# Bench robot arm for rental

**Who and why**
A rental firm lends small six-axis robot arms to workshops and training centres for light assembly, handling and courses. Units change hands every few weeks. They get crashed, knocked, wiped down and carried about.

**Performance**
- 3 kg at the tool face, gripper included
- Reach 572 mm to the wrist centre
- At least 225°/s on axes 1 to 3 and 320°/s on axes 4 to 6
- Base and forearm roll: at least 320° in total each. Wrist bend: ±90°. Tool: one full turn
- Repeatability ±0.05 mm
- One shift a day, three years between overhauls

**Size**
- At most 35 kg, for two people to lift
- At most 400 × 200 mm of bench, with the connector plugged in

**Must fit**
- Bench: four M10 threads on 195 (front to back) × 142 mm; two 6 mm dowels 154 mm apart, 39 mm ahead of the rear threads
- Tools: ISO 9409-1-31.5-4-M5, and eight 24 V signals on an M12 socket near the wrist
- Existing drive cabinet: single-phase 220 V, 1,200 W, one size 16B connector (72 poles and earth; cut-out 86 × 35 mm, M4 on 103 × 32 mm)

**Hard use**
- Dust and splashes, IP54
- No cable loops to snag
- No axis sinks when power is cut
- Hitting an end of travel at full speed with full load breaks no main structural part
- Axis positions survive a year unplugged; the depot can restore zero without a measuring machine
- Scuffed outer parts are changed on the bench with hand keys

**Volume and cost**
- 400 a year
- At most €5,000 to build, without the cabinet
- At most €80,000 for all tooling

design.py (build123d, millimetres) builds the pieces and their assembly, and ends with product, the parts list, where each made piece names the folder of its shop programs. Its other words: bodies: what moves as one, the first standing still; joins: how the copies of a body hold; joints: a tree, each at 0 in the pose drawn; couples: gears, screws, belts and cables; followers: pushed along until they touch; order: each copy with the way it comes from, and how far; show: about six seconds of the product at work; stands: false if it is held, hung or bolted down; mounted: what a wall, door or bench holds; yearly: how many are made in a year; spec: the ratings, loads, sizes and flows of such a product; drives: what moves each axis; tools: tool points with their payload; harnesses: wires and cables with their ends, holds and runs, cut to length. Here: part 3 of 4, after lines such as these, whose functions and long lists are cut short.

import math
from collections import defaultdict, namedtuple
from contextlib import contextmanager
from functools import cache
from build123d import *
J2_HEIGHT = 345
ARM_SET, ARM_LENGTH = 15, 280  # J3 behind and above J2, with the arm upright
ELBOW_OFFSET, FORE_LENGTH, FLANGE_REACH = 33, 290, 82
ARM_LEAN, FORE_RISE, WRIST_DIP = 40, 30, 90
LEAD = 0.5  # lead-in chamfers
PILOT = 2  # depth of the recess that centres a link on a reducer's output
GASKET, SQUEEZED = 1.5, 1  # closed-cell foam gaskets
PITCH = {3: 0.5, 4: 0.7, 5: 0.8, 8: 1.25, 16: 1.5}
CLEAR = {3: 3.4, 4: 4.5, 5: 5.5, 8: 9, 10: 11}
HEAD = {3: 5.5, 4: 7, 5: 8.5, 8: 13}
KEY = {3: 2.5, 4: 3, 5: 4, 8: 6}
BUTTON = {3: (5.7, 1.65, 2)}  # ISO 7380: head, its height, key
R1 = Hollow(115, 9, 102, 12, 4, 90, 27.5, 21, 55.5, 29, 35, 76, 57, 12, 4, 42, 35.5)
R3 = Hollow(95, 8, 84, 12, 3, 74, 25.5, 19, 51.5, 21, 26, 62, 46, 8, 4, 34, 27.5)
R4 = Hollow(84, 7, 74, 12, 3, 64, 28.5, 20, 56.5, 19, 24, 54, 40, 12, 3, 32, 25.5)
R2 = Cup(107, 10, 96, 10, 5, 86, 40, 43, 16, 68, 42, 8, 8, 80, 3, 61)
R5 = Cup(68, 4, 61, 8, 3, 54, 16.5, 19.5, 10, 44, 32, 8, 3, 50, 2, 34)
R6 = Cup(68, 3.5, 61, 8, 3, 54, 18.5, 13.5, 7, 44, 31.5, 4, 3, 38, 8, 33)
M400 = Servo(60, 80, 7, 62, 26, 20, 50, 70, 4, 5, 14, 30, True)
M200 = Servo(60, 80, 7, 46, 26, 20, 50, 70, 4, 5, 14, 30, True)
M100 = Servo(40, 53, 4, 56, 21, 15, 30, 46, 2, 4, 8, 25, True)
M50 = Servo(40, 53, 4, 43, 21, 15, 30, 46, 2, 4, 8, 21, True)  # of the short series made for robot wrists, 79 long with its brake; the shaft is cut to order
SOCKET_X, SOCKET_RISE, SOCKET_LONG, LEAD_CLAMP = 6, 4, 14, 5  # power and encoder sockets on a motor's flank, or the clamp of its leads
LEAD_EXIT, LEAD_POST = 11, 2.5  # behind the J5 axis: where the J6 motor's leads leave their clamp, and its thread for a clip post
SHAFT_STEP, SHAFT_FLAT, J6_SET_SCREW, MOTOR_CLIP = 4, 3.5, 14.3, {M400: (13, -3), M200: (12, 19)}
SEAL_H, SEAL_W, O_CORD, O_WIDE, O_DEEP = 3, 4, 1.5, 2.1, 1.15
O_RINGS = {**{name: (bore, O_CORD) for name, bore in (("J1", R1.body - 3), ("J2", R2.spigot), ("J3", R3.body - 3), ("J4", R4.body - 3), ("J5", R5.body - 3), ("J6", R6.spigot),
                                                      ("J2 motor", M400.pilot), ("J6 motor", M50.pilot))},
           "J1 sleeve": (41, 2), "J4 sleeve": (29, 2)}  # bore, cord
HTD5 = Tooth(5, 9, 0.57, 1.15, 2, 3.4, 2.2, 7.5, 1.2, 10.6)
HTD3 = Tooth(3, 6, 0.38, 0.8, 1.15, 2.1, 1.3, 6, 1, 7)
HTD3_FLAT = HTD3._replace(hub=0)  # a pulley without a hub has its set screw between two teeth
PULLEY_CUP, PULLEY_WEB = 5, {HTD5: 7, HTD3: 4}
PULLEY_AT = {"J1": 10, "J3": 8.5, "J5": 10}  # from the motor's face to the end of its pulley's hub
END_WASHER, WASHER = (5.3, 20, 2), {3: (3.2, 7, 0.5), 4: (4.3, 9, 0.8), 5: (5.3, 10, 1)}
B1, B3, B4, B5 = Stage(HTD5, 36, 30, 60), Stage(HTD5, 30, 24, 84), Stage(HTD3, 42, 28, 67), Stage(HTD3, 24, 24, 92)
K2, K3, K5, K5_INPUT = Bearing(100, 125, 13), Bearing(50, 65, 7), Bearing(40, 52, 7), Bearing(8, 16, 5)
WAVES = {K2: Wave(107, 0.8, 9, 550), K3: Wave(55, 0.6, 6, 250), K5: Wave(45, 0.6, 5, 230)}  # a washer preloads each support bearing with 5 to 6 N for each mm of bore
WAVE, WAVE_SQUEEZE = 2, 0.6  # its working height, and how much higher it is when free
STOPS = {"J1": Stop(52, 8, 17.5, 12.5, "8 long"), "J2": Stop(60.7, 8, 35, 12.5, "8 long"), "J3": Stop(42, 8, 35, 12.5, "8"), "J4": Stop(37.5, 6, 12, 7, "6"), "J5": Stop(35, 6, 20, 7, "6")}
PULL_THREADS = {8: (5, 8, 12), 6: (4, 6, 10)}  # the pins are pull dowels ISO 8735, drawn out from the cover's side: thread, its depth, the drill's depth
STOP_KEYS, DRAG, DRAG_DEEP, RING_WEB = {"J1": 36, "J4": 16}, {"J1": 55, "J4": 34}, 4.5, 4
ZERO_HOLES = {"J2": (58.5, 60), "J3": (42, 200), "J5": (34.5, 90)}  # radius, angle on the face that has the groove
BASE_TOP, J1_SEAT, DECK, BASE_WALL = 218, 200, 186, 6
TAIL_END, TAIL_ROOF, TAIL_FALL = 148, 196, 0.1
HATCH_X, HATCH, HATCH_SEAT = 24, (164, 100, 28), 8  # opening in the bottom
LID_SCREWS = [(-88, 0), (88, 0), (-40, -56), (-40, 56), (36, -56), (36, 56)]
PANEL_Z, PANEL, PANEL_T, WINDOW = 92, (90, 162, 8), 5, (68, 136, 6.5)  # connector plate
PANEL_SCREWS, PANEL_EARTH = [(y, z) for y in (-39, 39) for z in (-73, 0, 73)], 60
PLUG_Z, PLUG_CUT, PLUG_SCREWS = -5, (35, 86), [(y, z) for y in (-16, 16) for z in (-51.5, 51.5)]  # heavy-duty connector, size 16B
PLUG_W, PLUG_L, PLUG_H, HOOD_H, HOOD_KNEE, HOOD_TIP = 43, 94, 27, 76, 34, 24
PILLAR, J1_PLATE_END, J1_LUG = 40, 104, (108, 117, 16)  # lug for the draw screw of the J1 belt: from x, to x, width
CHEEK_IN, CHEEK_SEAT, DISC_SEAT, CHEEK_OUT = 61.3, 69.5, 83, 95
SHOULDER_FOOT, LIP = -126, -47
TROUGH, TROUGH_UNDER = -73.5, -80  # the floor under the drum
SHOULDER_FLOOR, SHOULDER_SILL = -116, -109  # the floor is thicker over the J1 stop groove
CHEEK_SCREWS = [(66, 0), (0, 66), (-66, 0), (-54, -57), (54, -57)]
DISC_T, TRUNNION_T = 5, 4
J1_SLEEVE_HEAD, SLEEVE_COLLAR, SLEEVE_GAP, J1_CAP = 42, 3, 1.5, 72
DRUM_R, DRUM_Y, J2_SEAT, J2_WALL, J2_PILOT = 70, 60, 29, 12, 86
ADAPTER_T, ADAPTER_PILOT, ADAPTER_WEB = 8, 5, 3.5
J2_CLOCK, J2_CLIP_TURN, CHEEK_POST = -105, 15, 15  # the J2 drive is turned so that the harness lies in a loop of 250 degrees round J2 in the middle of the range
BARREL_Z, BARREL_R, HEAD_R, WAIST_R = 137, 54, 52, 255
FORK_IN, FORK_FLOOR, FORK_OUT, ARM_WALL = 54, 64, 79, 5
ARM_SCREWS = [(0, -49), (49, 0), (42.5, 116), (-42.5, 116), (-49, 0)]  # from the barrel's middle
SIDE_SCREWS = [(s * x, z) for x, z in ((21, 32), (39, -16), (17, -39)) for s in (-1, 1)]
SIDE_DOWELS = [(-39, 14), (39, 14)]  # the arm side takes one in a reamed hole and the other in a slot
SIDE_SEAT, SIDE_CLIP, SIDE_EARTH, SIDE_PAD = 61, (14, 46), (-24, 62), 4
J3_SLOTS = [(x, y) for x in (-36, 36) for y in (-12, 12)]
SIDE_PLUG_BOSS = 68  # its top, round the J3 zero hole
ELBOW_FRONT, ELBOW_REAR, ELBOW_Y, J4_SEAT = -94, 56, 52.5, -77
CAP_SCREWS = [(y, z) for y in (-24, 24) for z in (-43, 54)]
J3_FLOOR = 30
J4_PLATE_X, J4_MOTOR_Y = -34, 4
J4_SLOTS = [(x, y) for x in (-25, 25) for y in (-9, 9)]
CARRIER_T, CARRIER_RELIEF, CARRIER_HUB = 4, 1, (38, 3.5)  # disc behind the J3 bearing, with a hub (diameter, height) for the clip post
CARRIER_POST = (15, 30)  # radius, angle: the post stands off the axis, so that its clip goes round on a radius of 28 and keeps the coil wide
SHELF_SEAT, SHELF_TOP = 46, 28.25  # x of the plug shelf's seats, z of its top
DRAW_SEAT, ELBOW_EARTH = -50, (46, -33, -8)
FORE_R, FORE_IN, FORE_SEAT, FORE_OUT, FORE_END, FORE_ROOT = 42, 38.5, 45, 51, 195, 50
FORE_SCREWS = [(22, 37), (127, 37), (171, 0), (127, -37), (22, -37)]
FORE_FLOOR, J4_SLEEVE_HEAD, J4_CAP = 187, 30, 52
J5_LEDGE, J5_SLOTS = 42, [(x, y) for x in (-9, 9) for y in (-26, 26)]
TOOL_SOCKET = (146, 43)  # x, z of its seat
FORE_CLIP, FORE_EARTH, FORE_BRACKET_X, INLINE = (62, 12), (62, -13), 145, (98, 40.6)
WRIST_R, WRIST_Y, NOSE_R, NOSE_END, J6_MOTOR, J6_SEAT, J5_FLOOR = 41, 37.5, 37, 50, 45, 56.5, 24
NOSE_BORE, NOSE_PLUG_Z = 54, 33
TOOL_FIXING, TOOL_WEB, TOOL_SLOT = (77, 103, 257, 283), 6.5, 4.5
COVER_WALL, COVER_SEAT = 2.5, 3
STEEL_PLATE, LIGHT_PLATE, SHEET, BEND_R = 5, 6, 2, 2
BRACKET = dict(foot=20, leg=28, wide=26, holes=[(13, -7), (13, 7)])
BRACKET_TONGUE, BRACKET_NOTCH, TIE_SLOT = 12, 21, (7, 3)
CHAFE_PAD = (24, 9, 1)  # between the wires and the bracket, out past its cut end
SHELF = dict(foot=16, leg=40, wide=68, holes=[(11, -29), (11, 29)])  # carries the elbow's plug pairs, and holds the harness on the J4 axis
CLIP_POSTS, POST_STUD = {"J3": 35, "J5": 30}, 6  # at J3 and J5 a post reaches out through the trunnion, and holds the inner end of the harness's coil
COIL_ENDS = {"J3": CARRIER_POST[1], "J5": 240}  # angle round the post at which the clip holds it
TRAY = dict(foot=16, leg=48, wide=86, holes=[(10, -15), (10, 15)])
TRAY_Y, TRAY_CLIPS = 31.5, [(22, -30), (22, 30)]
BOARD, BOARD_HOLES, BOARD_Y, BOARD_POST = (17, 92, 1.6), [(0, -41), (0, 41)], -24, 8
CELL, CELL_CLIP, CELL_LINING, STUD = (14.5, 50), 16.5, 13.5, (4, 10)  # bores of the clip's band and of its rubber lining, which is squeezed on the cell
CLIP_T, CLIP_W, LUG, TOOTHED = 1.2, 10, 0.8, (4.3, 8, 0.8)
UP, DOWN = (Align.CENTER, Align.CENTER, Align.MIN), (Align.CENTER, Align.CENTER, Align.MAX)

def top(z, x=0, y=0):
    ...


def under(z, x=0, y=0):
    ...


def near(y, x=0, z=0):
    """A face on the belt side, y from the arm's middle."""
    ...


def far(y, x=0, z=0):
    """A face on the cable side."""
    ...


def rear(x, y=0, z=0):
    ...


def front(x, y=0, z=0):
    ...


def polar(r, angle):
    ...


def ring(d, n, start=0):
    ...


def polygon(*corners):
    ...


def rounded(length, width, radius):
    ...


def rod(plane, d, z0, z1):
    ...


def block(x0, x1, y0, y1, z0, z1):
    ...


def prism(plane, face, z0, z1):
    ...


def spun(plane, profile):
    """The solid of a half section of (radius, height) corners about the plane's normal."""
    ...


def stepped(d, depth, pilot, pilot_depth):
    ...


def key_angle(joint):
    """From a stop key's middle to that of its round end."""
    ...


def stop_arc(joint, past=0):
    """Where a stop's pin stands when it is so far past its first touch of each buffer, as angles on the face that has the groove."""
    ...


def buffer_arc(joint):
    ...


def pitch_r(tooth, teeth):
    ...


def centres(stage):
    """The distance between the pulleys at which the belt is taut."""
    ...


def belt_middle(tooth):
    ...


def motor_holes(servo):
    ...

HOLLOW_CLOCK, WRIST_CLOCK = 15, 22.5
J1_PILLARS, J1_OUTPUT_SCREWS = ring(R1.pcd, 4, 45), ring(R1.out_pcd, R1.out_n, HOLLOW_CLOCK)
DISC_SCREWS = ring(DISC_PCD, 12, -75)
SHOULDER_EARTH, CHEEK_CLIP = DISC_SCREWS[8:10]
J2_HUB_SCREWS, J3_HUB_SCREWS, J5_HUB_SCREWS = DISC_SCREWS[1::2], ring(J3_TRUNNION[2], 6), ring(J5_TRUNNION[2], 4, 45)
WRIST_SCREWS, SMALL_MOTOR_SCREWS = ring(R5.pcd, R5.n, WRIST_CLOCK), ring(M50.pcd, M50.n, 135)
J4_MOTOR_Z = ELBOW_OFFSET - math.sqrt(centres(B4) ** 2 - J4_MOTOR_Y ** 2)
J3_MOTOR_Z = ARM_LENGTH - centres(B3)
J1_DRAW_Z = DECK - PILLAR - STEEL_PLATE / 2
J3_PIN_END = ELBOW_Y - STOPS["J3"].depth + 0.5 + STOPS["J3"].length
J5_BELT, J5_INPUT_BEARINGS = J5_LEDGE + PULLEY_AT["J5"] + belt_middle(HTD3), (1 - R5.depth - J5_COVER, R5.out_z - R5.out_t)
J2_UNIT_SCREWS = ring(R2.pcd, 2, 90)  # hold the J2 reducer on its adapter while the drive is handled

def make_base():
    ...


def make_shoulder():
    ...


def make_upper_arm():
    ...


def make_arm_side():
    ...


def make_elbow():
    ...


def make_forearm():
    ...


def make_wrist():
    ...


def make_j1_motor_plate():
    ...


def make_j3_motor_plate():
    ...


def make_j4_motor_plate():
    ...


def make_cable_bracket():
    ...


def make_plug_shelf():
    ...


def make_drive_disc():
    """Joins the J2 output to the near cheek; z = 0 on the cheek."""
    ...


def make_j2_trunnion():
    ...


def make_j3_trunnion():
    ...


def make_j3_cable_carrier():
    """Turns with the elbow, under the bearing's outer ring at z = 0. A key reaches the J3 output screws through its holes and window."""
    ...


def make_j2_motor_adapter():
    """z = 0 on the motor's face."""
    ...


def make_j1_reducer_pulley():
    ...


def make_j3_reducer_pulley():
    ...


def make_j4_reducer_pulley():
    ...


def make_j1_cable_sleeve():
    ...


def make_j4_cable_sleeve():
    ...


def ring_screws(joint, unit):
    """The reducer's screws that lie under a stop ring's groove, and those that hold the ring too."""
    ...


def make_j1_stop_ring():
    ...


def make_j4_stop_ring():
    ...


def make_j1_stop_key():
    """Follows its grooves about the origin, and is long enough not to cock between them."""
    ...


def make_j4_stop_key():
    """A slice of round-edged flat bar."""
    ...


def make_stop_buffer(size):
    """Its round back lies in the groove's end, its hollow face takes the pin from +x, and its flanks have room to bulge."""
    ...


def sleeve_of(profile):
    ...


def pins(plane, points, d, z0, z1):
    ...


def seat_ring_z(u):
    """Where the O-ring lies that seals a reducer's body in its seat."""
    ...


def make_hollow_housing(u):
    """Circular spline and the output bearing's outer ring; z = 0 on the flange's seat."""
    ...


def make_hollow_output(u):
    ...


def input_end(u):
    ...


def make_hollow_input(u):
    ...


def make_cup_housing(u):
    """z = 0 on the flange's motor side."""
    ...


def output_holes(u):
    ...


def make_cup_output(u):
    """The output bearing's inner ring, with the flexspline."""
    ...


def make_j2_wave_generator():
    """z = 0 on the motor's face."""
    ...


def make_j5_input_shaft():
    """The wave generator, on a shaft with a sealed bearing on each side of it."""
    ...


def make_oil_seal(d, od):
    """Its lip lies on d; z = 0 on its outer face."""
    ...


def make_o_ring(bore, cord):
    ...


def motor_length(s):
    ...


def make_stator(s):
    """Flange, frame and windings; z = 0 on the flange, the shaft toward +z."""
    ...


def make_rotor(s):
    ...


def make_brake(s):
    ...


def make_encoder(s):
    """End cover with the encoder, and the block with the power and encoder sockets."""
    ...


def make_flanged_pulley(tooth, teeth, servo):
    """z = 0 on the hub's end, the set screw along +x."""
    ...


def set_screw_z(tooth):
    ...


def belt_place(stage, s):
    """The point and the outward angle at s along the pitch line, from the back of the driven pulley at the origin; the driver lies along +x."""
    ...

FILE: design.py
def make_belt(stage):
    t, c = stage.tooth, centres(stage)
    r1, r2 = pitch_r(t, stage.driven) + t.back, pitch_r(t, stage.driver) + t.back
    flank = [(-0.48 * t.groove, t.land), (-0.25 * t.groove, t.land + 0.9 * t.height), (0.25 * t.groove, t.land + 0.9 * t.height), (0.48 * t.groove, t.land)]
    inside = []
    for k in range(stage.teeth):
        for along, depth in flank:
            x, y, out = belt_place(stage, k * t.pitch + along)
            inside.append(Vector(x, y) - Vector(polar(depth, out)))
    (x1, y1), (x2, y2) = [polar(r, math.degrees(math.acos((r1 - r2) / c))) for r in (r1, r2)]
    with BuildPart() as belt:
        with BuildSketch(top(-t.belt / 2)):
            with BuildLine():
                Line((x1, y1), (c + x2, y2))
                ThreePointArc((c + x2, y2), (c + r2, 0), (c + x2, -y2))
                Line((c + x2, -y2), (x1, -y1))
                ThreePointArc((x1, -y1), (-r1, 0), (x1, y1))
            make_face()
            add(polygon(*inside), mode=Mode.SUBTRACT)
        extrude(amount=t.belt)
    return belt.part


def raceway(k, gap=0):
    """The inner ring's outside, with the groove that the balls run in."""
    r = k.d / 2 + 0.16 * (k.od - k.d) + gap
    return [(r, 0.3 * k.b), (r - 0.1 * k.b, 0.4 * k.b), (r - 0.1 * k.b, 0.6 * k.b), (r, 0.7 * k.b)]


def make_outer_ring(k):
    """With its balls and seals."""
    balls, r, land = raceway(k, 0.04), k.od / 2, k.od / 2 - 0.15 * (k.od - k.d)
    lip = balls[0][0]
    return sleeve_of([(lip, 0.5), (land, 0.5), (land, 0), (r - 0.3, 0), (r, 0.3), (r, k.b - 0.3), (r - 0.3, k.b), (land, k.b), (land, k.b - 0.5), (lip, k.b - 0.5), *balls[::-1]])


def make_inner_ring(k):
    groove = raceway(k)
    return sleeve_of([(k.d / 2, 0), (groove[0][0], 0), *groove, (groove[0][0], k.b), (k.d / 2, k.b)])


def make_washer(bore, od, thick):
    return sleeve_of([(bore / 2, 0), (od / 2, 0), (od / 2, thick), (bore / 2, thick)])


def make_wave_washer(k):
    """z = 0 on the bearing; its crests press on the inner ring and on the trunnion."""
    od, strip, waves, _ = WAVES[k]
    swing, n = (WAVE + WAVE_SQUEEZE - strip) / 2, 8 * waves
    rims = [Edge.make_spline([Vector(*p, (WAVE - strip) / 2 + swing * math.cos(math.pi * i / 4)) for i, p in enumerate(ring(d, n))], periodic=True, parameters=list(range(n + 1)))
            for d in (k.d + 0.4, od)]
    with BuildPart() as washer:
        add(Solid.extrude(Face.make_surface_from_curves(*rims), (0, 0, strip)))
    return washer.part


def make_toothed_washer():
    bore, od, thick = TOOTHED
    with BuildPart() as washer:
        with BuildSketch():
            Circle(od / 2)
            Circle(bore / 2, mode=Mode.SUBTRACT)
            with PolarLocations(od / 2, 8):
                Rectangle(1.8, 1, mode=Mode.SUBTRACT)
        extrude(amount=thick)
    return washer.part


def hexagon(across):
    return polygon(*ring(across / math.cos(math.pi / 6), 6))


def make_cap_screw(m, length):
    r, tip = HEAD[m] / 2, 0.12 * m
    with BuildPart() as screw:
        revolve(Plane.XZ * polygon((0, -length), (m / 2 - tip, -length), (m / 2, tip - length), (m / 2, 0), (r, 0), (r, 0.9 * m), (0.9 * r, m), (0, m)), Axis.Z)
        extrude(top(m) * hexagon(KEY[m]), -0.55 * m, mode=Mode.SUBTRACT)
    return screw.part


def make_button_screw(m, length):
    (head, high, key), tip = BUTTON[m], 0.12 * m
    rim, crown = (head / 2, 0.15 * high), (0.6 * key, high)
    with BuildPart() as screw:
        with BuildSketch(Plane.XZ):
            with BuildLine():
                Polyline(crown, (0, high), (0, -length), (m / 2 - tip, -length), (m / 2, tip - length), (m / 2, 0), (head / 2, 0), rim)
                RadiusArc(crown, rim, m)
            make_face()
        revolve(axis=Axis.Z)
        extrude(top(high) * hexagon(key), -0.35 * m, mode=Mode.SUBTRACT)
    return screw.part


def make_set_screw(m, length):
    with BuildPart() as screw:
        revolve(Plane.XZ * polygon((0, -length), (0.38 * m, -length), (m / 2, 0.12 * m - length), (m / 2, 0), (0, 0)), Axis.Z)
        extrude(hexagon(m / 2), -m / 2, mode=Mode.SUBTRACT)
    return screw.part


def make_clinch_stud():
    r, length = STUD[0] / 2, STUD[1]
    return sleeve_of([(0, 0), (r, 0), (r, length - LEAD), (r - LEAD, length), (0, length)])


def make_nut_m4():
    with BuildPart() as nut:
        extrude(hexagon(7), 3.2)
        revolve(Plane.XZ * polygon((2, 0), (3.5, 0), (4.1, 0.45), (4.1, 2.75), (3.5, 3.2), (2, 3.2)), Axis.Z, mode=Mode.INTERSECT)
    return nut.part


def make_dowel(d, length):
    with BuildPart() as pin:
        Cylinder(d / 2, length, align=UP)
        chamfer(pin.edges().filter_by(GeomType.CIRCLE), 0.1 * d)
    return pin.part


def make_pull_dowel(joint):
    """ISO 8735 A, through hardened; the thread is in its upper end."""
    d, length = STOPS[joint].pin, STOPS[joint].length
    (m, thread, hole), blank = PULL_THREADS[d], make_dowel(d, length)
    with BuildPart() as pin:
        add(blank)
        add(top(length) * stepped(m, thread, m - PITCH[m], hole), mode=Mode.SUBTRACT)
    return pin.part


def make_standoff(m, across, length, stud):
    """The stud points to -z."""
    with BuildPart() as post:
        extrude(hexagon(across), length)
        Cylinder(m / 2, stud, align=DOWN)
        add(rod(top(length), m, -2 * m, 0), mode=Mode.SUBTRACT)
    return post.part


def clip_reach(d):
    return d / 2 + 8


def make_clip(d):
    """Rubber-lined P-clip, closed: its screw at the origin, the cable along y."""
    r, x = d / 2 + CLIP_T, -clip_reach(d)
    with BuildPart() as clip:
        with BuildSketch(Plane.XZ):
            with Locations((x, r)):
                Circle(r)
            Polygon((x, 0), (5, 0), (5, 2 * CLIP_T), (x, 2 * CLIP_T), align=None)
            with Locations((x, r)):
                Circle(d / 2, mode=Mode.SUBTRACT)
        extrude(amount=CLIP_W / 2, both=True)
        fillet(clip.edges().filter_by(Axis.Z).group_by(Axis.X)[-1], 4)
        Hole(2.2)
    return clip.part


def make_chafe_pad():
    with BuildPart() as pad:
        Box(*CHAFE_PAD, align=UP)
    return pad.part


def make_cell():
    with BuildPart() as cell:
        Cylinder(CELL[0] / 2, CELL[1])
        fillet(cell.edges().filter_by(GeomType.CIRCLE), 1)
    return cell.part


def make_sealing_cap(d):
    return sleeve_of([(0, 0), (0, -1.5), (d / 2 - 1.5, -1.5), (d / 2 - 1.5, -7), (d / 2 - 0.5, -7), (d / 2, -6), (d / 2, 0)])


def make_plug_housing():
    """Bulkhead housing, size 16B, with its flange gasket; z = 0 on the panel."""
    with BuildPart() as housing:
        extrude(rounded(PLUG_W, PLUG_L + 19, 4), 4)
        extrude(rounded(PLUG_W, PLUG_L, 5), PLUG_H)
        extrude(rounded(*PLUG_CUT, 3), PLUG_H, mode=Mode.SUBTRACT)
        with Locations(*PLUG_SCREWS):
            Hole(CLEAR[4] / 2)
        add([rod(side(way * PLUG_W / 2, y, PLUG_H - 9), 5, -1, 3) for side, way in ((rear, 1), (front, -1)) for y in (-34, 34)])
    return housing.part


def make_plug_insert():
    with BuildPart() as insert:
        extrude(top(1) * rounded(*PLUG_CUT, 3), PLUG_H + 12)
        extrude(top(PLUG_H) * rounded(PLUG_CUT[0] - 4, PLUG_CUT[1] - 16, 2), 14, mode=Mode.SUBTRACT)
    return insert.part


def gland_plane():
    """The hood's lower slope."""
    a, b = Vector(0, -PLUG_L / 2, HOOD_KNEE), Vector(0, -HOOD_TIP, HOOD_H)
    return Plane(a + (b - a) * 0.55, (1, 0, 0), Vector(1, 0, 0).cross(b - a))


def make_plug_hood():
    half = PLUG_L / 2
    with BuildPart() as hood:
        with BuildSketch(Plane.YZ):
            Polygon((-half, 0), (half, 0), (half, HOOD_KNEE), (HOOD_TIP, HOOD_H), (-HOOD_TIP, HOOD_H), (-half, HOOD_KNEE), align=None)
        extrude(amount=PLUG_W / 2, both=True)
        fillet(hood.edges().filter_by(lambda e: e.center().Z > 1), 3)
        add(prism(Plane.YZ, polygon((3 - half, 0), (half - 3, 0), (half - 3, HOOD_KNEE - 1), (HOOD_TIP - 2, HOOD_H - 3), (2 - HOOD_TIP, HOOD_H - 3), (3 - half, HOOD_KNEE - 1)), -18.5, 18.5), mode=Mode.SUBTRACT)
        add(rod(gland_plane(), 32, -8, 1), mode=Mode.SUBTRACT)
        add([rod(side(way * PLUG_W / 2, y, 9), 5, -1, 3) for side, way in ((rear, 1), (front, -1)) for y in (-15, 15)])
    return hood.part


def make_plug_lever():
    """Turns on the hood's pegs and hooks under the housing's."""
    inner = PLUG_W / 2 + 0.4
    with BuildPart() as lever:
        with BuildSketch(Plane.YZ) as cheeks:
            Polygon((9, 14), (9, 2), (18, -13), (40, -14), (50, -8), (64, -9), (66, 3), (50, 5), (30, 14), align=None)
            fillet(cheeks.vertices(), 3)
            with Locations((15, 9), (34, -9)):
                Circle(2.5, mode=Mode.SUBTRACT)
        extrude(amount=inner + 1.5, both=True)
        add(block(-inner, inner, 0, 58, -20, 20), mode=Mode.SUBTRACT)
    return lever.part


def make_gland():
    with BuildPart() as gland:
        extrude(hexagon(35), 5)
        extrude(top(9) * hexagon(35), 19)
        add(spun(Plane.XY, [(0, -3), (16, -3), (16, 28), (17, 28), (16, 32), (12.5, 35), (0, 35)]))
        Hole(9)
    return gland.part


def make_tool_socket():
    """M12 A, 8 pins, with an M16 x 1.5 tail; z = 0 on its seat."""
    with BuildPart() as socket:
        extrude(hexagon(20), 4)
        add(spun(Plane.XY, [(0, -12), (5, -12), (5, -9), (8, -9), (8, 1), (6, 1), (6, 15), (0, 15)]))
    return socket.part


def make_socket_cap():
    with BuildPart() as cap:
        revolve(Plane.XZ * polygon((6, 4), (10.5, 4), (11, 4.5), (11, 18), (10, 19), (0, 19), (0, 16), (6, 16)), Axis.Z)
        add(pins(Plane.XY, ring(24, 12), 3, 7, 20), mode=Mode.SUBTRACT)
    return cap.part


# ================================================================ where each piece goes, in the order of assembly
# Screws, posts and set screws take medium threadlocker, which also seals through threads; those on ABS covers and earth lugs go in dry
BASE = Location()
SHOULDER = Pos(0, 0, J2_HEIGHT)
ARM = SHOULDER * Rot(0, ARM_LEAN, 0)
ELBOW = Pos((ARM * Pos(ARM_SET, 0, ARM_LENGTH)).position) * Rot(0, FORE_RISE, 0)
FORE = ELBOW * Pos(-FORE_LENGTH, 0, ELBOW_OFFSET)
WRIST = FORE * Rot(0, -90 - WRIST_DIP, 0)
PLACES, WHERE, BODIES, JOINS, STEPS = defaultdict(list), {}, defaultdict(list), [], [[]]


def at(place, x=0, y=0, z=0):
    return [round(v, 4) for v in (place * Pos(x, y, z)).position]


def way(place, x=0, y=0, z=1):
    return [round(v, 6) for v in ((place * Pos(x, y, z)).position - place.position).normalized()]


def on(frame, plane, turn=0):
    return frame * plane.location * Rot(0, 0, turn)


def spread(place, points, z=0):
    return [place * Pos(*p, z) for p in points]


def copy_of(piece, body, place):
    PLACES[piece].append(place)
    name = f"{piece}-{len(PLACES[piece])}"
    WHERE[name] = place
    BODIES[body].append(name)
    return name


def put(names, place, travel):
    """One step: the copies come from the place's +z, or from its -z if travel is negative."""
    STEPS[-1].append({"put": names, "from": way(place, z=travel), "travel": abs(travel)})
    return names


def fit(piece, body, places, travel, *join):
    places = places if isinstance(places, list) else [places]
    names = put([copy_of(piece, body, place) for place in places], places[0], travel)
    JOINS.extend([name, *join] for name in names if join)
    return names[0]


def screw(m, length, body, place, points=((0, 0),), z=0, travel=40, kind="Screw"):
    return fit(f"{kind} M{m}x{length}", body, spread(place, points, z), travel)


def slot_screws(m, length, body, place, points, z, travel):
    """Screws that lock a slotted motor plate once its belt is taut."""
    fit(f"Washer M{m}", body, spread(place, points, z), travel)
    screw(m, length, body, place, points, z + WASHER[m][2], travel)


@contextmanager
def aside(name, place, travel):
    """What is fitted within is built on the bench, and goes in as one."""
    STEPS.append([])
    yield
    steps = STEPS.pop()
    STEPS[-1].append({"group": name, "steps": steps})
    put(["@" + name], place, travel)


MOTORS, SPINDLES, COUPLES, FOLLOWERS = {}, [], [], []


def spindle(name, link, place, **more):
    SPINDLES.append({"name": name, "type": "hinge", "on": link, "moves": name, "at": at(place), "axis": way(place), **more})


def fit_servo(joint, link, size, place, shaft, encoder="encoder"):
    parts = [copy_of(f"Servo {size} stator", link, place), copy_of(f"Servo {size} rotor", f"{joint} rotor", shaft),
             copy_of(f"Servo {size} brake", link, place), copy_of(f"Servo {size} {encoder}", link, place)]
    MOTORS[joint] = put(parts, place, -60)
    spindle(f"{joint} rotor", link, place)


def fit_pulley(stage, servo, body, place, travel):
    """A bought pulley, with its set screw on the key or flat."""
    name = fit(pulley_name(stage), body, place, travel)
    m, tip = servo.m - 1, servo.shaft / 2 + 1.99 if servo.shaft > 10 else SHAFT_FLAT
    screw(m, m + 1, body, on(place, rear(tip + m + 1, 0, set_screw_z(stage.tooth))), travel=10, kind="Set screw")
    return name


def pulley_name(stage):
    return f"Pulley {stage.tooth.pitch}M {stage.driver}" + ("" if stage.tooth.hub else " without hub")


def fit_belt(joint, link, place, driver, driven):
    name = copy_of(f"{joint} belt", link, place)
    STEPS[-1].append({"put": [name], "in_place": "wound"})  # endless: it is slipped over its pulleys while the motor plate is loose
    COUPLES.append({"follows": f"{joint} rotor", "drive": f"{joint} input", "between": [driver, driven], "belt": name})


def gear(joint, shaft, ratio, part, other="reducer output"):
    COUPLES.append({"follows": f"{joint} {shaft}", "drive": joint, "ratio": ratio, "between": [f"{joint} {part}-1", f"{joint} {other}-1"], "unit": True})


def fit_seat_ring(joint, link, u, seat):
    STEPS[-1].append({"put": [copy_of(f"{joint} O-ring", link, seat * Pos(0, 0, seat_ring_z(u)))], "in_place": "opened"})


def fit_hollow(joint, link, next_link, u, stage, ratio, seat, output, shaft, travel):
    """A hollow reducer with its seal and pulley, screwed to its seat; the shaft's x points to the motor."""
    web, pulley = PULLEY_WEB[stage.tooth], on(shaft, under(input_end(u)))
    with aside(f"{joint} reducer", seat, travel):
        put([copy_of(f"{joint} reducer housing", link, seat), copy_of(f"{joint} reducer output", next_link, output), copy_of(f"{joint} reducer input", f"{joint} input", shaft),
             copy_of(f"{joint} oil seal", link, seat * Pos(0, 0, u.out_z - 3))], seat, 60)
        fit_seat_ring(joint, link, u, seat)
        fit(f"{joint} reducer pulley", f"{joint} input", pulley, 20)
        screw(3, 12 if web > 5 else 8, f"{joint} input", pulley, ring(u.in_pcd, 6), web)
    screw(u.m, 16, link, seat, ring_screws(joint, u)[0] if joint in STOP_KEYS else ring(u.pcd, u.n), u.flange)
    spindle(f"{joint} input", link, seat)
    gear(joint, "input", -ratio, "reducer input")


def fit_sleeve(joint, link, casting, output):
    """An O-ring on the reducer's output keeps the sleeve's collar seated when its press fit has crept."""
    fit(f"{joint} cable sleeve", link, output, -30, casting, "press")
    fit(f"{joint} sleeve O-ring", link, output * Pos(0, 0, SLEEVE_GAP / 2), -80)


def fit_bearing(joint, k, link, casting, fork, face):
    """The support bearing, flush with the face."""
    place = face * Pos(0, 0, -k.b)
    outer, _ = put([copy_of(f"{joint} bearing outer ring", link, place), copy_of(f"{joint} bearing inner ring", fork, place)], face, 30)
    JOINS.append([outer, casting, "glue"])


def fit_buffers(joint, link, casting, face):
    """Each buffer looks at the place where the pin first touches it. Glue keeps it in the groove's end, and the next link closes the groove over it."""
    stop, places = STOPS[joint], []
    for end, touch, side in zip(buffer_arc(joint), stop_arc(joint), (90, -90)):
        places.append(face * Pos(*polar(stop.r, end), -stop.depth) * Rot(0, 0, (end + touch) / 2 + side))
    fit(f"Stop buffer {stop.buffer}", link, places, 15, casting, "glue")
    if joint in STOP_KEYS:
        FOLLOWERS.append({"joint": f"{joint} stop key", "between": [f"{joint} stop key-1", *STEPS[-1][-1]["put"]], "pushed": True})


def pin_name(joint):
    return f"Pull dowel {STOPS[joint].pin}x{STOPS[joint].length}"


def fit_stop_pin(joint, link, casting, end, angle):
    """Pressed in, with sealant on its vent flat, until its threaded end lies in that plane."""
    stop = STOPS[joint]
    fit(pin_name(joint), link, end * Pos(*polar(stop.r, angle), -stop.length), 45, casting, "press")


def fit_stop_key(joint, link, u, seat, recess, lie):
    """The stop ring goes under the rest of the reducer's screws, and the key into its groove."""
    fit(f"{joint} stop ring", link, seat * Pos(0, 0, u.flange), 30)
    screw(u.m, 20, link, seat, ring_screws(joint, u)[1], u.flange + RING_WEB)
    fit(f"{joint} stop key", f"{joint} stop key", seat * Pos(0, 0, recess - DRAG_DEEP) * lie, 30)
    spindle(f"{joint} stop key", link, seat, range=[-DRAG[joint], DRAG[joint]])


def fit_zero_plug(joint, link, face):
    fit("Zero hole plug", link, face * Pos(*polar(*ZERO_HOLES[joint])), 30)


def fit_cover(piece, seal, link, face, points, m, seat=COVER_SEAT):
    fit(seal, link, face * Pos(0, 0, (SQUEEZED - GASKET) / 2), 40)
    if seat == SHEET:
        fit("Gasket spacer", link, spread(face, points), 40)
        fit(piece, link, face * Pos(0, 0, SQUEEZED), 40)
    else:
        with aside(f"{piece.lower()} {len(PLACES[piece]) + 1}", face, 40):
            fit(f"Cover sleeve M{m}", link, spread(face, points), -10, fit(piece, link, face * Pos(0, 0, SQUEEZED), 40), "press")
    screw(m, 10, link, face, points, SQUEEZED + seat, kind="Cover screw")


def fit_clip(d, link, place):
    """A P-clip that goes round the harness and then under its screw; gives the hold."""
    name = fit(f"Cable clip {d}", link, place, 20)
    screw(4, 8, link, place, z=2 * CLIP_T, travel=20)
    return {"by": name, "at": at(place, -clip_reach(d), 0, d / 2 + CLIP_T), "along": way(place, 0, 1, 0), "after": name}


def fit_coil_clip(joint, d, link, foot):
    """A post with the clip for the inner end of a coil; gives the hold."""
    fit(f"{joint} clip post", link, foot, 50)
    return fit_clip(d, link, foot * Pos(0, 0, CLIP_POSTS[joint]) * Rot(0, 0, COIL_ENDS[joint] + 180))


def fit_bracket(link, place, bundle, heads):
    """A bracket for a cable tie; gives the hold for the harness."""
    length, _, thick = CHAFE_PAD
    with aside(f"{link} cable bracket", heads, 40):
        name = fit("Cable bracket", link, place, 20)
        fit("Chafe pad", link, on(place, front(0, 0, BRACKET["leg"] + thick - length / 2), 90), 10, name, "glue")
    screws = screw(4, 8, link, heads, BRACKET["holes"], travel=20)
    return {"tie": name, "at": at(place, -thick - bundle / 2, 0, BRACKET_NOTCH), "along": way(place), "after": screws}


def fit_earth(link, place, length=8):
    """Toothed washer and screw over the ring lug of the link's earth wire, which leaves along +x."""
    fit("Toothed washer", link, place * Pos(0, 0, LUG), 20)
    name = screw(4, length, link, place, z=LUG + TOOTHED[2])
    EARTHS[f"{link} earth"] = {"on": name, "by": "ring M4", "at": at(place), "out": way(place, 1, 0, 0), "row": way(place), **({} if link == "base" else {"after": name})}


HOLDS, EARTHS = {}, {}

# ---------------------------------------------------------------- base and J1
fit("Base", "base", BASE, 50)
j1_seat, j1_plate = on(BASE, top(J1_SEAT)), on(BASE, top(DECK - PILLAR - STEEL_PLATE))
j1_motor = j1_plate * Pos(centres(B1), 0)
fit_hollow("J1", "base", "shoulder", R1, B1, 80, j1_seat, j1_seat * Rot(0, 0, HOLLOW_CLOCK), j1_seat, 80)
fit_stop_key("J1", "base", R1, j1_seat, BASE_TOP - J1_SEAT, Location())
fit("Motor pillar", "base", spread(on(BASE, under(DECK)), J1_PILLARS), 200)
with aside("J1 motor", BASE, -190):
    fit_servo("J1", "base", "400 W", j1_motor, j1_motor)
    fit("J1 motor plate", "base", j1_plate, 40)
    screw(5, 12, "base", on(j1_motor, under(-M400.flange)), motor_holes(M400), travel=120)
    j1_pulley = fit_pulley(B1, M400, "J1 rotor", j1_motor * Pos(0, 0, PULLEY_AT["J1"]), 30)
fit_belt("J1", "base", j1_plate * Pos(0, 0, PULLEY_AT["J1"] + belt_middle(HTD5)), j1_pulley, "J1 reducer pulley-1")
screw(3, 20, "base", on(BASE, rear(J1_LUG[1], 0, J1_DRAW_Z)), travel=60)  # draws the belt taut, from the window
slot_screws(5, 12, "base", on(j1_plate, under(0)), J1_PILLARS, 0, 160)
with aside("shoulder", BASE, 90):
    fit("Shoulder", "shoulder", SHOULDER, 50)
    fit_sleeve("J1", "shoulder", "Shoulder-1", on(SHOULDER, top(SHOULDER_FOOT + PILOT)))
    fit_buffers("J1", "shoulder", "Shoulder-1", on(SHOULDER, under(SHOULDER_FOOT)))
j1_screws = screw(4, 16, "shoulder", on(SHOULDER, top(SHOULDER_FLOOR)), J1_OUTPUT_SCREWS, travel=90)
HOLDS["m1"] = fit_clip(12, "base", on(j1_motor, under(-motor_length(M400), *MOTOR_CLIP[M400]), -90))
fit("J1 sealing cap", "shoulder", on(SHOULDER, top(TROUGH)), 160, "Shoulder-1", "press")

# ---------------------------------------------------------------- upper arm and J2
j2_motor, j2_disc, j2_hub = on(ARM, near(J2_SEAT - ADAPTER_PILOT), J2_CLOCK), on(SHOULDER, near(DISC_SEAT)), on(SHOULDER, far(CHEEK_SEAT))
j2_seat = j2_motor * Pos(0, 0, ADAPTER_PILOT + ADAPTER_T)
with aside("upper arm", BASE, 160):
    fit("Upper arm", "upper arm", ARM, 50)
    fit_bearing("J2", K2, "upper arm", "Upper arm-1", "shoulder", on(ARM, far(DRUM_Y)))
    fit_buffers("J2", "upper arm", "Upper arm-1", on(ARM, near(DRUM_Y)))
    fit("Dowel 5x12", "upper arm", spread(on(ARM, far(FORK_IN, ARM_SET, BARREL_Z)), SIDE_DOWELS, -5.5), 20, "Upper arm-1", "press")
fit("J2 wave washer", "shoulder", on(SHOULDER, far(DRUM_Y)), 45)
fit("J2 trunnion", "shoulder", j2_hub, 60)  # carries the arm while the drive goes in, and centres itself in its bearing before its screws are tightened
with aside("J2 drive", j2_motor, 190):
    fit_servo("J2", "upper arm", "400 W", j2_motor, j2_motor)
    fit("J2 motor O-ring", "upper arm", j2_motor * Pos(0, 0, O_DEEP / 2), 40)
    fit("J2 motor adapter", "upper arm", j2_motor, 40)
    screw(5, 16, "upper arm", on(j2_motor, under(-M400.flange)), motor_holes(M400), travel=120)
    fit("J2 wave generator", "J2 rotor", j2_motor, 40)
    fit("Shaft end washer", "J2 rotor", j2_motor * Pos(0, 0, M400.shaft_l + 0.5), 20)
    screw(5, 10, "J2 rotor", j2_motor, z=M400.shaft_l + 0.5 + END_WASHER[2])
    fit("J2 O-ring", "upper arm", j2_seat * Pos(0, 0, -O_DEEP / 2), 40)
    put([copy_of("J2 reducer housing", "upper arm", j2_seat), copy_of("J2 reducer output", "shoulder", on(SHOULDER, near(J2_SEAT + ADAPTER_T))),
         copy_of("J2 oil seal", "upper arm", j2_seat * Pos(0, 0, R2.nose))], j2_seat, 40)
    screw(4, 12, "upper arm", on(j2_seat, under(-ADAPTER_WEB)), J2_UNIT_SCREWS, travel=130)
gear("J2", "rotor", -100, "wave generator", "reducer housing")
screw(5, 30, "upper arm", j2_seat, ring(R2.pcd, R2.n), R2.flange, 90)
fit_stop_pin("J2", "shoulder", "Shoulder-1", j2_disc, -90)
fit("Drive disc", "shoulder", j2_disc, 40)  # with flange sealant round its pilot
screw(8, 16, "shoulder", j2_disc, ring(R2.out_pcd, R2.out_n), DISC_T)
screw(4, 16, "shoulder", j2_disc, DISC_SCREWS, DISC_T)
screw(4, 10, "shoulder", j2_hub, [p for p in J2_HUB_SCREWS if p != CHEEK_CLIP], TRUNNION_T)
fit("Cheek post", "shoulder", j2_hub * Pos(*CHEEK_CLIP, TRUNNION_T), 30)
fit_earth("shoulder", j2_hub * Pos(*SHOULDER_EARTH, TRUNNION_T) * Rot(0, 0, -90), 12)
HOLDS["cheek"] = fit_clip(12, "shoulder", j2_hub * Pos(*CHEEK_CLIP, TRUNNION_T + CHEEK_POST) * Rot(0, 0, 180))
HOLDS["m2"] = fit_clip(12, "upper arm", on(j2_motor, under(-motor_length(M400), *MOTOR_CLIP[M400]), 180 + J2_CLIP_TURN))

# ---------------------------------------------------------------- elbow and J3
j3_axis, j3_plate = on(ARM, far(-FORK_IN, ARM_SET, ARM_LENGTH)), on(ARM, near(FORK_FLOOR, ARM_SET, J3_MOTOR_Z))
j3_motor, j3_shaft = j3_plate * Rot(0, 0, 180), j3_plate * Rot(0, 0, -90)
j3_hub, side_face = on(ARM, far(SIDE_SEAT, ARM_SET, ARM_LENGTH)), on(ARM, far(SIDE_SEAT, ARM_SET, BARREL_Z))
fit_hollow("J3", "upper arm", "elbow", R3, B3, 80, j3_axis * Rot(0, 0, HOLLOW_CLOCK), on(ELBOW, far(-FORK_IN)), j3_axis * Rot(0, 0, -90), 130)
with aside("J3 motor", j3_motor, 120):
    fit_servo("J3", "upper arm", "200 W", j3_motor, j3_shaft)
    fit("J3 motor plate", "upper arm", j3_plate, 40)
    screw(5, 12, "upper arm", on(j3_motor, under(-M200.flange)), motor_holes(M200), travel=100)
    j3_pulley = fit_pulley(B3, M200, "J3 rotor", j3_shaft * Pos(0, 0, PULLEY_AT["J3"]), 30)
fit_belt("J3", "upper arm", j3_shaft * Pos(-centres(B3), 0, PULLEY_AT["J3"] + belt_middle(HTD5)), j3_pulley, "J3 reducer pulley-1")
slot_screws(4, 12, "upper arm", j3_plate, J3_SLOTS, STEEL_PLATE, 40)
HOLDS["j3"] = fit_clip(10, "upper arm", on(j3_motor, under(-motor_length(M200), *MOTOR_CLIP[M200])))
put([copy_of("Elbow", "elbow", ELBOW)], j3_hub, 130)
screw(4, 12, "elbow", on(ELBOW, far(-J3_FLOOR)), ring(R3.out_pcd, R3.out_n), travel=110)
j3_carrier = on(ELBOW, far(ELBOW_Y - K3.b))
fit("J3 cable carrier", "elbow", j3_carrier, 30, "Elbow-1", "glue")  # in the bearing's retaining compound
fit_bearing("J3", K3, "elbow", "Elbow-1", "upper arm", on(ELBOW, far(ELBOW_Y)))
fit_buffers("J3", "elbow", "Elbow-1", on(ELBOW, far(ELBOW_Y)))
with aside("arm side", j3_hub, 30):  # takes its stop pin under the press, and goes on over a film of flange sealant
    put([copy_of("Arm side", "upper arm", ARM)], j3_hub, 30)
    fit_stop_pin("J3", "upper arm", "Arm side-1", j3_hub * Pos(0, 0, J3_PIN_END - SIDE_SEAT), 90)
screw(5, 16, "upper arm", side_face, SIDE_SCREWS)
fit("J3 wave washer", "upper arm", on(ELBOW, far(ELBOW_Y)), 40)
fit("J3 trunnion", "upper arm", j3_hub, 40)
screw(3, 10, "upper arm", j3_hub, J3_HUB_SCREWS, TRUNNION_T, kind="Button screw")  # the coil's lower turn slides over their round heads
HOLDS["side"] = fit_clip(10, "upper arm", side_face * Pos(*SIDE_CLIP, SIDE_PAD))
fit_earth("upper arm", side_face * Pos(*SIDE_EARTH, SIDE_PAD) * Rot(0, 0, -75))
j3_post = j3_carrier * Pos(*polar(*CARRIER_POST), -CARRIER_RELIEF)
HOLDS["j3 coil"] = fit_coil_clip("J3", 10, "elbow", j3_post)

# ---------------------------------------------------------------- forearm and J4
j4_seat, j4_plate = on(ELBOW, front(J4_SEAT, 0, ELBOW_OFFSET)), on(ELBOW, rear(J4_PLATE_X, J4_MOTOR_Y, J4_MOTOR_Z))
j4_motor = on(j4_plate, under(LIGHT_PLATE), 180)
j4_slant = Rot(0, 0, -90 - math.degrees(math.asin(J4_MOTOR_Y / centres(B4))))
j4_shaft = j4_motor * j4_slant * Rot(0, 0, 180 / B4.driver)
fit_hollow("J4", "elbow", "forearm", R4, B4, 50, j4_seat * Rot(0, 0, -90), j4_seat, j4_seat * j4_slant, 80)
j4_key = Pos(STOPS["J4"].r * (1 + math.cos(math.radians(key_angle("J4")))) / 2, 0) * Rot(0, 0, 90)
fit_stop_key("J4", "elbow", R4, j4_seat * Rot(0, 0, -90), J4_SEAT - ELBOW_FRONT, j4_key)
with aside("J4 motor", j4_plate, 120):
    fit_servo("J4", "elbow", "100 W", j4_motor, j4_shaft)
    fit("J4 motor plate", "elbow", j4_plate, -40)
    screw(4, 10, "elbow", j4_plate, SMALL_MOTOR_SCREWS, LIGHT_PLATE + M100.flange, 100)
    j4_pulley = fit_pulley(B4, M100, "J4 rotor", on(j4_shaft, under(M100.shaft_l)), -30)
fit_belt("J4", "elbow", j4_motor * j4_slant * Pos(-centres(B4), 0, M100.shaft_l - belt_middle(HTD3)), j4_pulley, "J4 reducer pulley-1")
draw_seat = on(ELBOW, under(DRAW_SEAT, J4_PLATE_X + LIGHT_PLATE / 2))
fit("Sealing washer", "elbow", draw_seat, 28)
screw(3, 20, "elbow", draw_seat, z=WASHER[3][2], travel=28)
slot_screws(4, 16, "elbow", j4_plate, J4_SLOTS, LIGHT_PLATE, 100)
fit_earth("elbow", on(ELBOW, rear(*ELBOW_EARTH), 55))
shelf = on(ELBOW, Plane((SHELF_SEAT + SHEET, 0, SHELF_TOP), (0, 0, -1), (-1, 0, 0)))
with aside("plug shelf", shelf, -60):
    fit("Plug shelf", "elbow", shelf, 20)
    fit("Chafe pad", "elbow", on(shelf, front(0, 0, BEND_R + SHEET + CHAFE_PAD[0] / 2), 90), 10, "Plug shelf-1", "glue")
shelf_screws = screw(4, 8, "elbow", on(shelf, under(0)), SHELF["holes"])
with aside("forearm", j4_seat, 90):
    fit("Forearm", "forearm", FORE, 50)
    fit_sleeve("J4", "forearm", "Forearm-1", on(FORE, front(FORE_END - PILOT)))
    fit_buffers("J4", "forearm", "Forearm-1", on(FORE, rear(FORE_END)))
j4_screws = screw(3, 12, "forearm", on(FORE, front(FORE_FLOOR)), ring(R4.out_pcd, R4.out_n), travel=240)
fit("J4 sealing cap", "forearm", on(FORE, front(FORE_ROOT + 1)), 110, "Forearm-1", "press")
tool_socket = on(FORE, top(TOOL_SOCKET[1], TOOL_SOCKET[0]))
fit("Tool socket", "forearm", tool_socket, 30)
fit("Tool socket cap", "forearm", tool_socket, 30)

# ---------------------------------------------------------------- wrist and J5
j5_seat, j5_flange = on(FORE, far(-FORE_SEAT - R5.flange), 180), on(FORE, near(FORE_SEAT + R5.flange))

j5_plate, j5_hub = on(FORE, near(J5_LEDGE, centres(B5))), on(FORE, far(FORE_SEAT))
j5_motor = j5_plate * Rot(0, 0, 90)
with aside("wrist", j4_seat, 100):
    fit("Wrist body", "wrist", WRIST, 50)
    fit_bearing("J5", K5, "wrist", "Wrist body-1", "forearm", on(WRIST, far(WRIST_Y)))
    fit_buffers("J5", "wrist", "Wrist body-1", on(WRIST, far(WRIST_Y)))
    screw(5, 6, "wrist", on(WRIST, rear(NOSE_R, 0, NOSE_PLUG_Z)), kind="Set screw")
with aside("J5 reducer", j5_flange, 40):
    put([copy_of("J5 reducer housing", "forearm", j5_seat * Rot(0, 0, WRIST_CLOCK)), copy_of("J5 reducer output", "wrist", j5_seat), copy_of("J5 reducer input", "J5 input", j5_seat),
         *[copy_of("J5 input bearing outer ring", link, j5_seat * Pos(0, 0, z)) for link, z in zip(("forearm", "wrist"), J5_INPUT_BEARINGS)],
         *[copy_of("J5 input bearing inner ring", "J5 input", j5_seat * Pos(0, 0, z)) for z in J5_INPUT_BEARINGS],
         copy_of("J5 oil seal", "forearm", j5_seat * Pos(0, 0, R5.nose))], j5_seat, 40)
    fit_seat_ring("J5", "forearm", R5, j5_seat)
spindle("J5 input", "forearm", j5_seat)
gear("J5", "input", -80, "reducer input")
screw(3, 10, "forearm", j5_flange, WRIST_SCREWS)
screw(3, 12, "wrist", on(WRIST, far(-J5_FLOOR)), ring(R5.out_pcd, R5.out_n), travel=100)
fit_stop_pin("J5", "forearm", "Forearm-1", on(FORE, far(FORE_OUT)), 180)
fit("J5 wave washer", "forearm", on(FORE, far(WRIST_Y)), 30)
fit("J5 trunnion", "forearm", j5_hub, 30)
screw(3, 10, "forearm", j5_hub, J5_HUB_SCREWS, TRUNNION_T)
j5_driven = fit_pulley(B5._replace(tooth=HTD3_FLAT), M50, "J5 input", on(FORE, near(J5_BELT - belt_middle(HTD3_FLAT))), 30)
with aside("J5 motor", j5_motor, 100):
    fit_servo("J5", "forearm", "50 W", j5_motor, j5_plate)
    fit("J5 motor plate", "forearm", j5_plate, 40)
    screw(4, 10, "forearm", on(j5_motor, under(-M50.flange)), SMALL_MOTOR_SCREWS, travel=80)
    j5_pulley = fit_pulley(B5, M50, "J5 rotor", j5_plate * Pos(0, 0, PULLEY_AT["J5"]), 30)
fit_belt("J5", "forearm", j5_plate * Pos(-centres(B5), 0, PULLEY_AT["J5"] + belt_middle(HTD3)), j5_pulley, j5_driven)
slot_screws(4, 16, "forearm", j5_plate, J5_SLOTS, LIGHT_PLATE, 40)
j4_bracket = on(FORE, near(1 - FORE_SEAT - SHEET, FORE_BRACKET_X - BRACKET["holes"][0][0]))
HOLDS["j4"] = fit_bracket("forearm", j4_bracket, 7.5, on(j4_bracket, under(0)))
HOLDS["j5"] = fit_clip(5, "forearm", on(FORE, far(FORE_SEAT - 1, *FORE_CLIP), 90))
fit_earth("forearm", on(FORE, far(FORE_SEAT - 1, *FORE_EARTH), 180))

# ---------------------------------------------------------------- J6
j6_motor, j6_seat = on(WRIST, top(J6_MOTOR)), on(WRIST, top(J6_SEAT))
j6_output = j6_seat * Pos(0, 0, R6.out_z)
with aside("J6 drive", j6_motor, 90):
    fit_servo("J6", "wrist", "50 W", j6_motor, j6_motor, "encoder with leads")
    fit("J6 motor O-ring", "wrist", j6_motor * Pos(0, 0, O_DEEP / 2), 40)
    fit("Wrist ring", "wrist", j6_motor, 40)
    screw(4, 10, "wrist", on(j6_motor, under(-M50.flange)), SMALL_MOTOR_SCREWS, travel=80)
    fit("J6 wave generator", "J6 rotor", j6_motor, 30)
    screw(3, 4, "J6 rotor", on(j6_motor, rear(SHAFT_FLAT + 4, 0, J6_SET_SCREW)), kind="Set screw")
    fit("J6 O-ring", "wrist", j6_seat * Pos(0, 0, -O_DEEP / 2), 20)
    put([copy_of("J6 reducer housing", "wrist", j6_seat * Rot(0, 0, WRIST_CLOCK)), copy_of("J6 reducer output", "flange", j6_seat), copy_of("J6 oil seal", "wrist", j6_seat * Pos(0, 0, R6.nose))], j6_seat, 30)
gear("J6", "rotor", -50, "wave generator")
screw(3, 16, "wrist", j6_seat, WRIST_SCREWS, R6.flange)
fit("Dowel 3x8", "flange", j6_output * Pos(-R6.out_pcd / 2, 0, -4), 20, "J6 reducer output-1", "press")
fit("Tool flange", "flange", j6_output, 20)
screw(3, 12, "flange", j6_output, output_holes(R6), TOOL_WEB)
j6_duct = on(WRIST, far(M50.size / 2 + LEAD_CLAMP), 180)
HOLDS["j5 coil"] = fit_coil_clip("J5", 5, "wrist", j6_duct * Pos(0, LEAD_POST))

# ---------------------------------------------------------------- connector plate with the encoder batteries
panel_face = on(BASE, rear(TAIL_END, 0, PANEL_Z))
panel = panel_face * Pos(0, 0, SQUEEZED)
plug, tray, board = panel * Pos(0, PLUG_Z, PANEL_T), on(panel, under(0, TRAY_Y), 180), on(panel, under(-BOARD_POST, BOARD_Y))
hood, cell_clips = plug * Pos(0, 0, PLUG_H), [on(tray, rear(SHEET, y, z), -90) for z, y in TRAY_CLIPS]
cells = [clip * Pos(-clip_reach(CELL_CLIP), 0, CELL_CLIP / 2 + CLIP_T) * Rot(90, 0, 0) for clip in cell_clips]
fit("Connector plate gasket", "base", panel_face * Pos(0, 0, (SQUEEZED - GASKET) / 2), 20)
fit("Gasket spacer", "base", spread(panel_face, PANEL_SCREWS), 20)
with aside("connector plate", panel, 70):
    fit("Connector plate", "base", panel, 20)
    put([copy_of("Connector housing", "base", plug), copy_of("Connector insert", "base", plug), copy_of("Connector hood", "base", hood),
         *[copy_of("Connector lever", "base", hood * Rot(0, 0, a)) for a in (0, 180)]], plug, 20)
    screw(4, 8, "base", plug, PLUG_SCREWS, 4, 110)
    fit("Cable gland", "base", on(hood, gland_plane()), 20)
    with aside("battery tray", tray, 20):
        fit("Battery tray", "base", tray, 20)
        fit("Clinch stud", "base", [clip * Pos(0, 0, -SHEET) for clip in cell_clips], -20, "Battery tray-1", "press")
    screw(3, 6, "base", tray, TRAY["holes"], SHEET, 60)
    for number, (clip, cell) in enumerate(zip(cell_clips, cells), 1):
        with aside(f"cell {number}", clip, 30):
            _, lining = put([copy_of("Cell clip", "base", clip), copy_of("Cell clip lining", "base", cell * Pos(0, 0, -CLIP_W / 2))], clip, 20)
            fit("Cell", "base", cell, 50, lining, "clamp")
        fit("Nut M4", "base", clip * Pos(0, 0, 2 * CLIP_T), 20)
    fit_earth("base", on(panel, under(0, 0, PANEL_EARTH), 90), 6)
    fit("Board post", "base", spread(board, BOARD_HOLES, -BOARD_POST), 20)
    fit("Battery board", "base", board, 60)
    screw(3, 6, "base", board, BOARD_HOLES, BOARD[2])
screw(4, 12, "base", panel, PANEL_SCREWS, PANEL_T, kind="Cover screw")

# ---------------------------------------------------------------- plugs and covers, once the zeros are set
fit_zero_plug("J2", "shoulder", j2_disc)
fit_zero_plug("J3", "upper arm", on(ARM, far(SIDE_PLUG_BOSS, ARM_SET, ARM_LENGTH)))
fit_zero_plug("J5", "forearm", on(FORE, far(FORE_OUT), -90))
fit_cover("Bottom plate", "Bottom gasket", "base", on(BASE, under(HATCH_SEAT, HATCH_X)), LID_SCREWS, 4, SHEET)
for side in (near, far):
    fit_cover("Shoulder cover", "Shoulder gasket", "shoulder", on(SHOULDER, side(CHEEK_OUT)), CHEEK_SCREWS, 4)
    fit_cover("Arm cover", "Arm gasket", "upper arm", on(ARM, side(FORK_OUT, ARM_SET, BARREL_Z)), ARM_SCREWS, 4)
    fit_cover("Forearm cover", "Forearm gasket", "forearm", on(FORE, side(FORE_OUT), 180 * (side is far)), FORE_SCREWS, 3)
fit_cover("Elbow cap", "Elbow cap gasket", "elbow", on(ELBOW, rear(ELBOW_REAR)), CAP_SCREWS, 3)


def placed(piece, shape):
    return [place * shape for place in PLACES[piece]]


if __name__ == "__main__":
    assembly = Compound(children=[
        *placed("Base", make_base()),  # Base
        *placed("J1 reducer housing", make_hollow_housing(R1)),  # J1 reducer housing
        *placed("J1 reducer output", make_hollow_output(R1)),  # J1 reducer output
        *placed("J1 reducer input", make_hollow_input(R1)),  # J1 reducer input
        *placed("J1 oil seal", make_oil_seal(R1.out_d, R1.out_d + 2 * SEAL_H)),  # J1 oil seal
        *placed("J1 O-ring", make_o_ring(*O_RINGS["J1"])),  # J1 O-ring
        *placed("J1 reducer pulley", make_j1_reducer_pulley()),  # J1 reducer pulley
        *placed("J1 stop ring", make_j1_stop_ring()),  # J1 stop ring
        *placed("J1 stop key", make_j1_stop_key()),  # J1 stop key
        *placed("Motor pillar", make_standoff(5, 8, PILLAR, 8)),  # Motor pillar
        *placed("Servo 400 W stator", make_stator(M400)),  # Servo 400 W stator
        *placed("Servo 400 W rotor", make_rotor(M400)),  # Servo 400 W rotor
        *placed("Servo 400 W brake", make_brake(M400)),  # Servo 400 W brake
        *placed("Servo 400 W encoder", make_encoder(M400)),  # Servo 400 W encoder
        *placed("J1 motor plate", make_j1_motor_plate()),  # J1 motor plate
        *placed("Pulley 5M 30", make_flanged_pulley(HTD5, 30, M400)),  # Pulley 5M 30
        *placed("Cable bracket", make_cable_bracket()),  # Cable bracket
        *placed("Chafe pad", make_chafe_pad()),  # Chafe pad
        *placed("Cable clip 12", make_clip(12)),  # Cable clip 12
        *placed("J1 belt", make_belt(B1)),  # J1 belt
        *placed("Washer M5", make_washer(*WASHER[5])),  # Washer M5
        *placed("Shoulder", make_shoulder()),  # Shoulder
        *placed("J1 cable sleeve", make_j1_cable_sleeve()),  # J1 cable sleeve
        *placed("J1 sleeve O-ring", make_o_ring(*O_RINGS["J1 sleeve"])),  # J1 sleeve O-ring
        *placed("J1 sealing cap", make_sealing_cap(J1_CAP)),  # J1 sealing cap
        *placed("Upper arm", make_upper_arm()),  # Upper arm
        *placed("J2 bearing outer ring", make_outer_ring(K2)),  # J2 bearing outer ring
        *placed("J2 bearing inner ring", make_inner_ring(K2)),  # J2 bearing inner ring
        *placed("Stop buffer 8 long", make_stop_buffer("8 long")),  # Stop buffer 8 long
        *placed("Stop buffer 8", make_stop_buffer("8")),  # Stop buffer 8
        *placed("Dowel 5x12", make_dowel(5, 12)),  # Dowel 5x12
        *placed("J2 motor O-ring", make_o_ring(*O_RINGS["J2 motor"])),  # J2 motor O-ring
        *placed("J2 motor adapter", make_j2_motor_adapter()),  # J2 motor adapter
        *placed("J2 wave generator", make_j2_wave_generator()),  # J2 wave generator
        *placed("Shaft end washer", make_washer(*END_WASHER)),  # Shaft end washer
        *placed("J2 O-ring", make_o_ring(*O_RINGS["J2"])),  # J2 O-ring
        *placed("J2 reducer housing", make_cup_housing(R2)),  # J2 reducer housing
        *placed("J2 reducer output", make_cup_output(R2)),  # J2 reducer output
        *placed("J2 oil seal", make_oil_seal(R2.out_d, R2.out_d + 2 * SEAL_H)),  # J2 oil seal
        *placed("Pull dowel 8x35", make_pull_dowel("J2")),  # Pull dowel 8x35
        *placed("Drive disc", make_drive_disc()),  # Drive disc
        *placed("J2 wave washer", make_wave_washer(K2)),  # J2 wave washer
        *placed("J2 trunnion", make_j2_trunnion()),  # J2 trunnion
        *placed("Cheek post", make_standoff(4, 7, CHEEK_POST, 10)),  # Cheek post
        *placed("Washer M4", make_washer(*WASHER[4])),  # Washer M4
        *placed("Toothed washer", make_toothed_washer()),  # Toothed washer
        *placed("J3 reducer housing", make_hollow_housing(R3)),  # J3 reducer housing
        *placed("J3 reducer output", make_hollow_output(R3)),  # J3 reducer output
        *placed("J3 reducer input", make_hollow_input(R3)),  # J3 reducer input
        *placed("J3 oil seal", make_oil_seal(R3.out_d, R3.out_d + 2 * SEAL_H)),  # J3 oil seal
        *placed("J3 O-ring", make_o_ring(*O_RINGS["J3"])),  # J3 O-ring
        *placed("J3 reducer pulley", make_j3_reducer_pulley()),  # J3 reducer pulley
        *placed("Servo 200 W stator", make_stator(M200)),  # Servo 200 W stator
        *placed("Servo 200 W rotor", make_rotor(M200)),  # Servo 200 W rotor
        *placed("Servo 200 W brake", make_brake(M200)),  # Servo 200 W brake
        *placed("Servo 200 W encoder", make_encoder(M200)),  # Servo 200 W encoder
        *placed("J3 motor plate", make_j3_motor_plate()),  # J3 motor plate
        *placed("Pulley 5M 24", make_flanged_pulley(HTD5, 24, M200)),  # Pulley 5M 24
        *placed("J3 belt", make_belt(B3)),  # J3 belt
        *placed("Cable clip 10", make_clip(10)),  # Cable clip 10
        *placed("Elbow", make_elbow()),  # Elbow
        *placed("J3 bearing outer ring", make_outer_ring(K3)),  # J3 bearing outer ring
        *placed("J3 bearing inner ring", make_inner_ring(K3)),  # J3 bearing inner ring
        *placed("Arm side", make_arm_side()),  # Arm side
        *placed("J3 wave washer", make_wave_washer(K3)),  # J3 wave washer
        *placed("J3 trunnion", make_j3_trunnion()),  # J3 trunnion
        *placed("J3 cable carrier", make_j3_cable_carrier()),  # J3 cable carrier
        *placed("J3 clip post", make_standoff(4, 7, CLIP_POSTS["J3"], POST_STUD)),  # J3 clip post
        *placed("J4 reducer housing", make_hollow_housing(R4)),  # J4 reducer housing
        *placed("J4 reducer output", make_hollow_output(R4)),  # J4 reducer output
        *placed("J4 reducer input", make_hollow_input(R4)),  # J4 reducer input
        *placed("J4 oil seal", make_oil_seal(R4.out_d, R4.out_d + 2 * SEAL_H)),  # J4 oil seal
        *placed("J4 O-ring", make_o_ring(*O_RINGS["J4"])),  # J4 O-ring
        *placed("J4 reducer pulley", make_j4_reducer_pulley()),  # J4 reducer pulley
        *placed("J4 stop ring", make_j4_stop_ring()),  # J4 stop ring
        *placed("J4 stop key", make_j4_stop_key()),  # J4 stop key
        *placed("Servo 100 W stator", make_stator(M100)),  # Servo 100 W stator
        *placed("Servo 100 W rotor", make_rotor(M100)),  # Servo 100 W rotor
        *placed("Servo 100 W brake", make_brake(M100)),  # Servo 100 W brake
        *placed("Servo 100 W encoder", make_encoder(M100)),  # Servo 100 W encoder
        *placed("J4 motor plate", make_j4_motor_plate()),  # J4 motor plate
        *placed("Pulley 3M 28", make_flanged_pulley(HTD3, 28, M100)),  # Pulley 3M 28
        *placed("Plug shelf", make_plug_shelf()),  # Plug shelf
        *placed("J4 belt", make_belt(B4)),  # J4 belt
        *placed("Sealing washer", make_washer(*WASHER[3])),  # Sealing washer
        *placed("Forearm", make_forearm()),  # Forearm
        *placed("J4 cable sleeve", make_j4_cable_sleeve()),  # J4 cable sleeve
        *placed("J4 sleeve O-ring", make_o_ring(*O_RINGS["J4 sleeve"])),  # J4 sleeve O-ring
        *placed("J4 sealing cap", make_sealing_cap(J4_CAP)),  # J4 sealing cap
        *placed("Tool socket", make_tool_socket()),  # Tool socket
        *placed("Tool socket cap", make_socket_cap()),  # Tool socket cap
        *placed("Wrist body", make_wrist()),  # Wrist body
        *placed("J5 bearing outer ring", make_outer_ring(K5)),  # J5 bearing outer ring
        *placed("J5 bearing inner ring", make_inner_ring(K5)),  # J5 bearing inner ring
        *placed("Stop buffer 6", make_stop_buffer("6")),  # Stop buffer 6
        *placed("J5 reducer housing", make_cup_housing(R5)),  # J5 reducer housing
        *placed("J5 reducer output", make_cup_output(R5)),  # J5 reducer output
        *placed("J5 reducer input", make_j5_input_shaft()),  # J5 reducer input
        *placed("J5 input bearing outer ring", make_outer_ring(K5_INPUT)),  # J5 input bearing outer ring
        *placed("J5 input bearing inner ring", make_inner_ring(K5_INPUT)),  # J5 input bearing inner ring
        *placed("J5 oil seal", make_oil_seal(R5.out_d, R5.out_d + 2 * SEAL_H)),  # J5 oil seal
        *placed("J5 O-ring", make_o_ring(*O_RINGS["J5"])),  # J5 O-ring
        *placed("Pull dowel 6x20", make_pull_dowel("J5")),  # Pull dowel 6x20
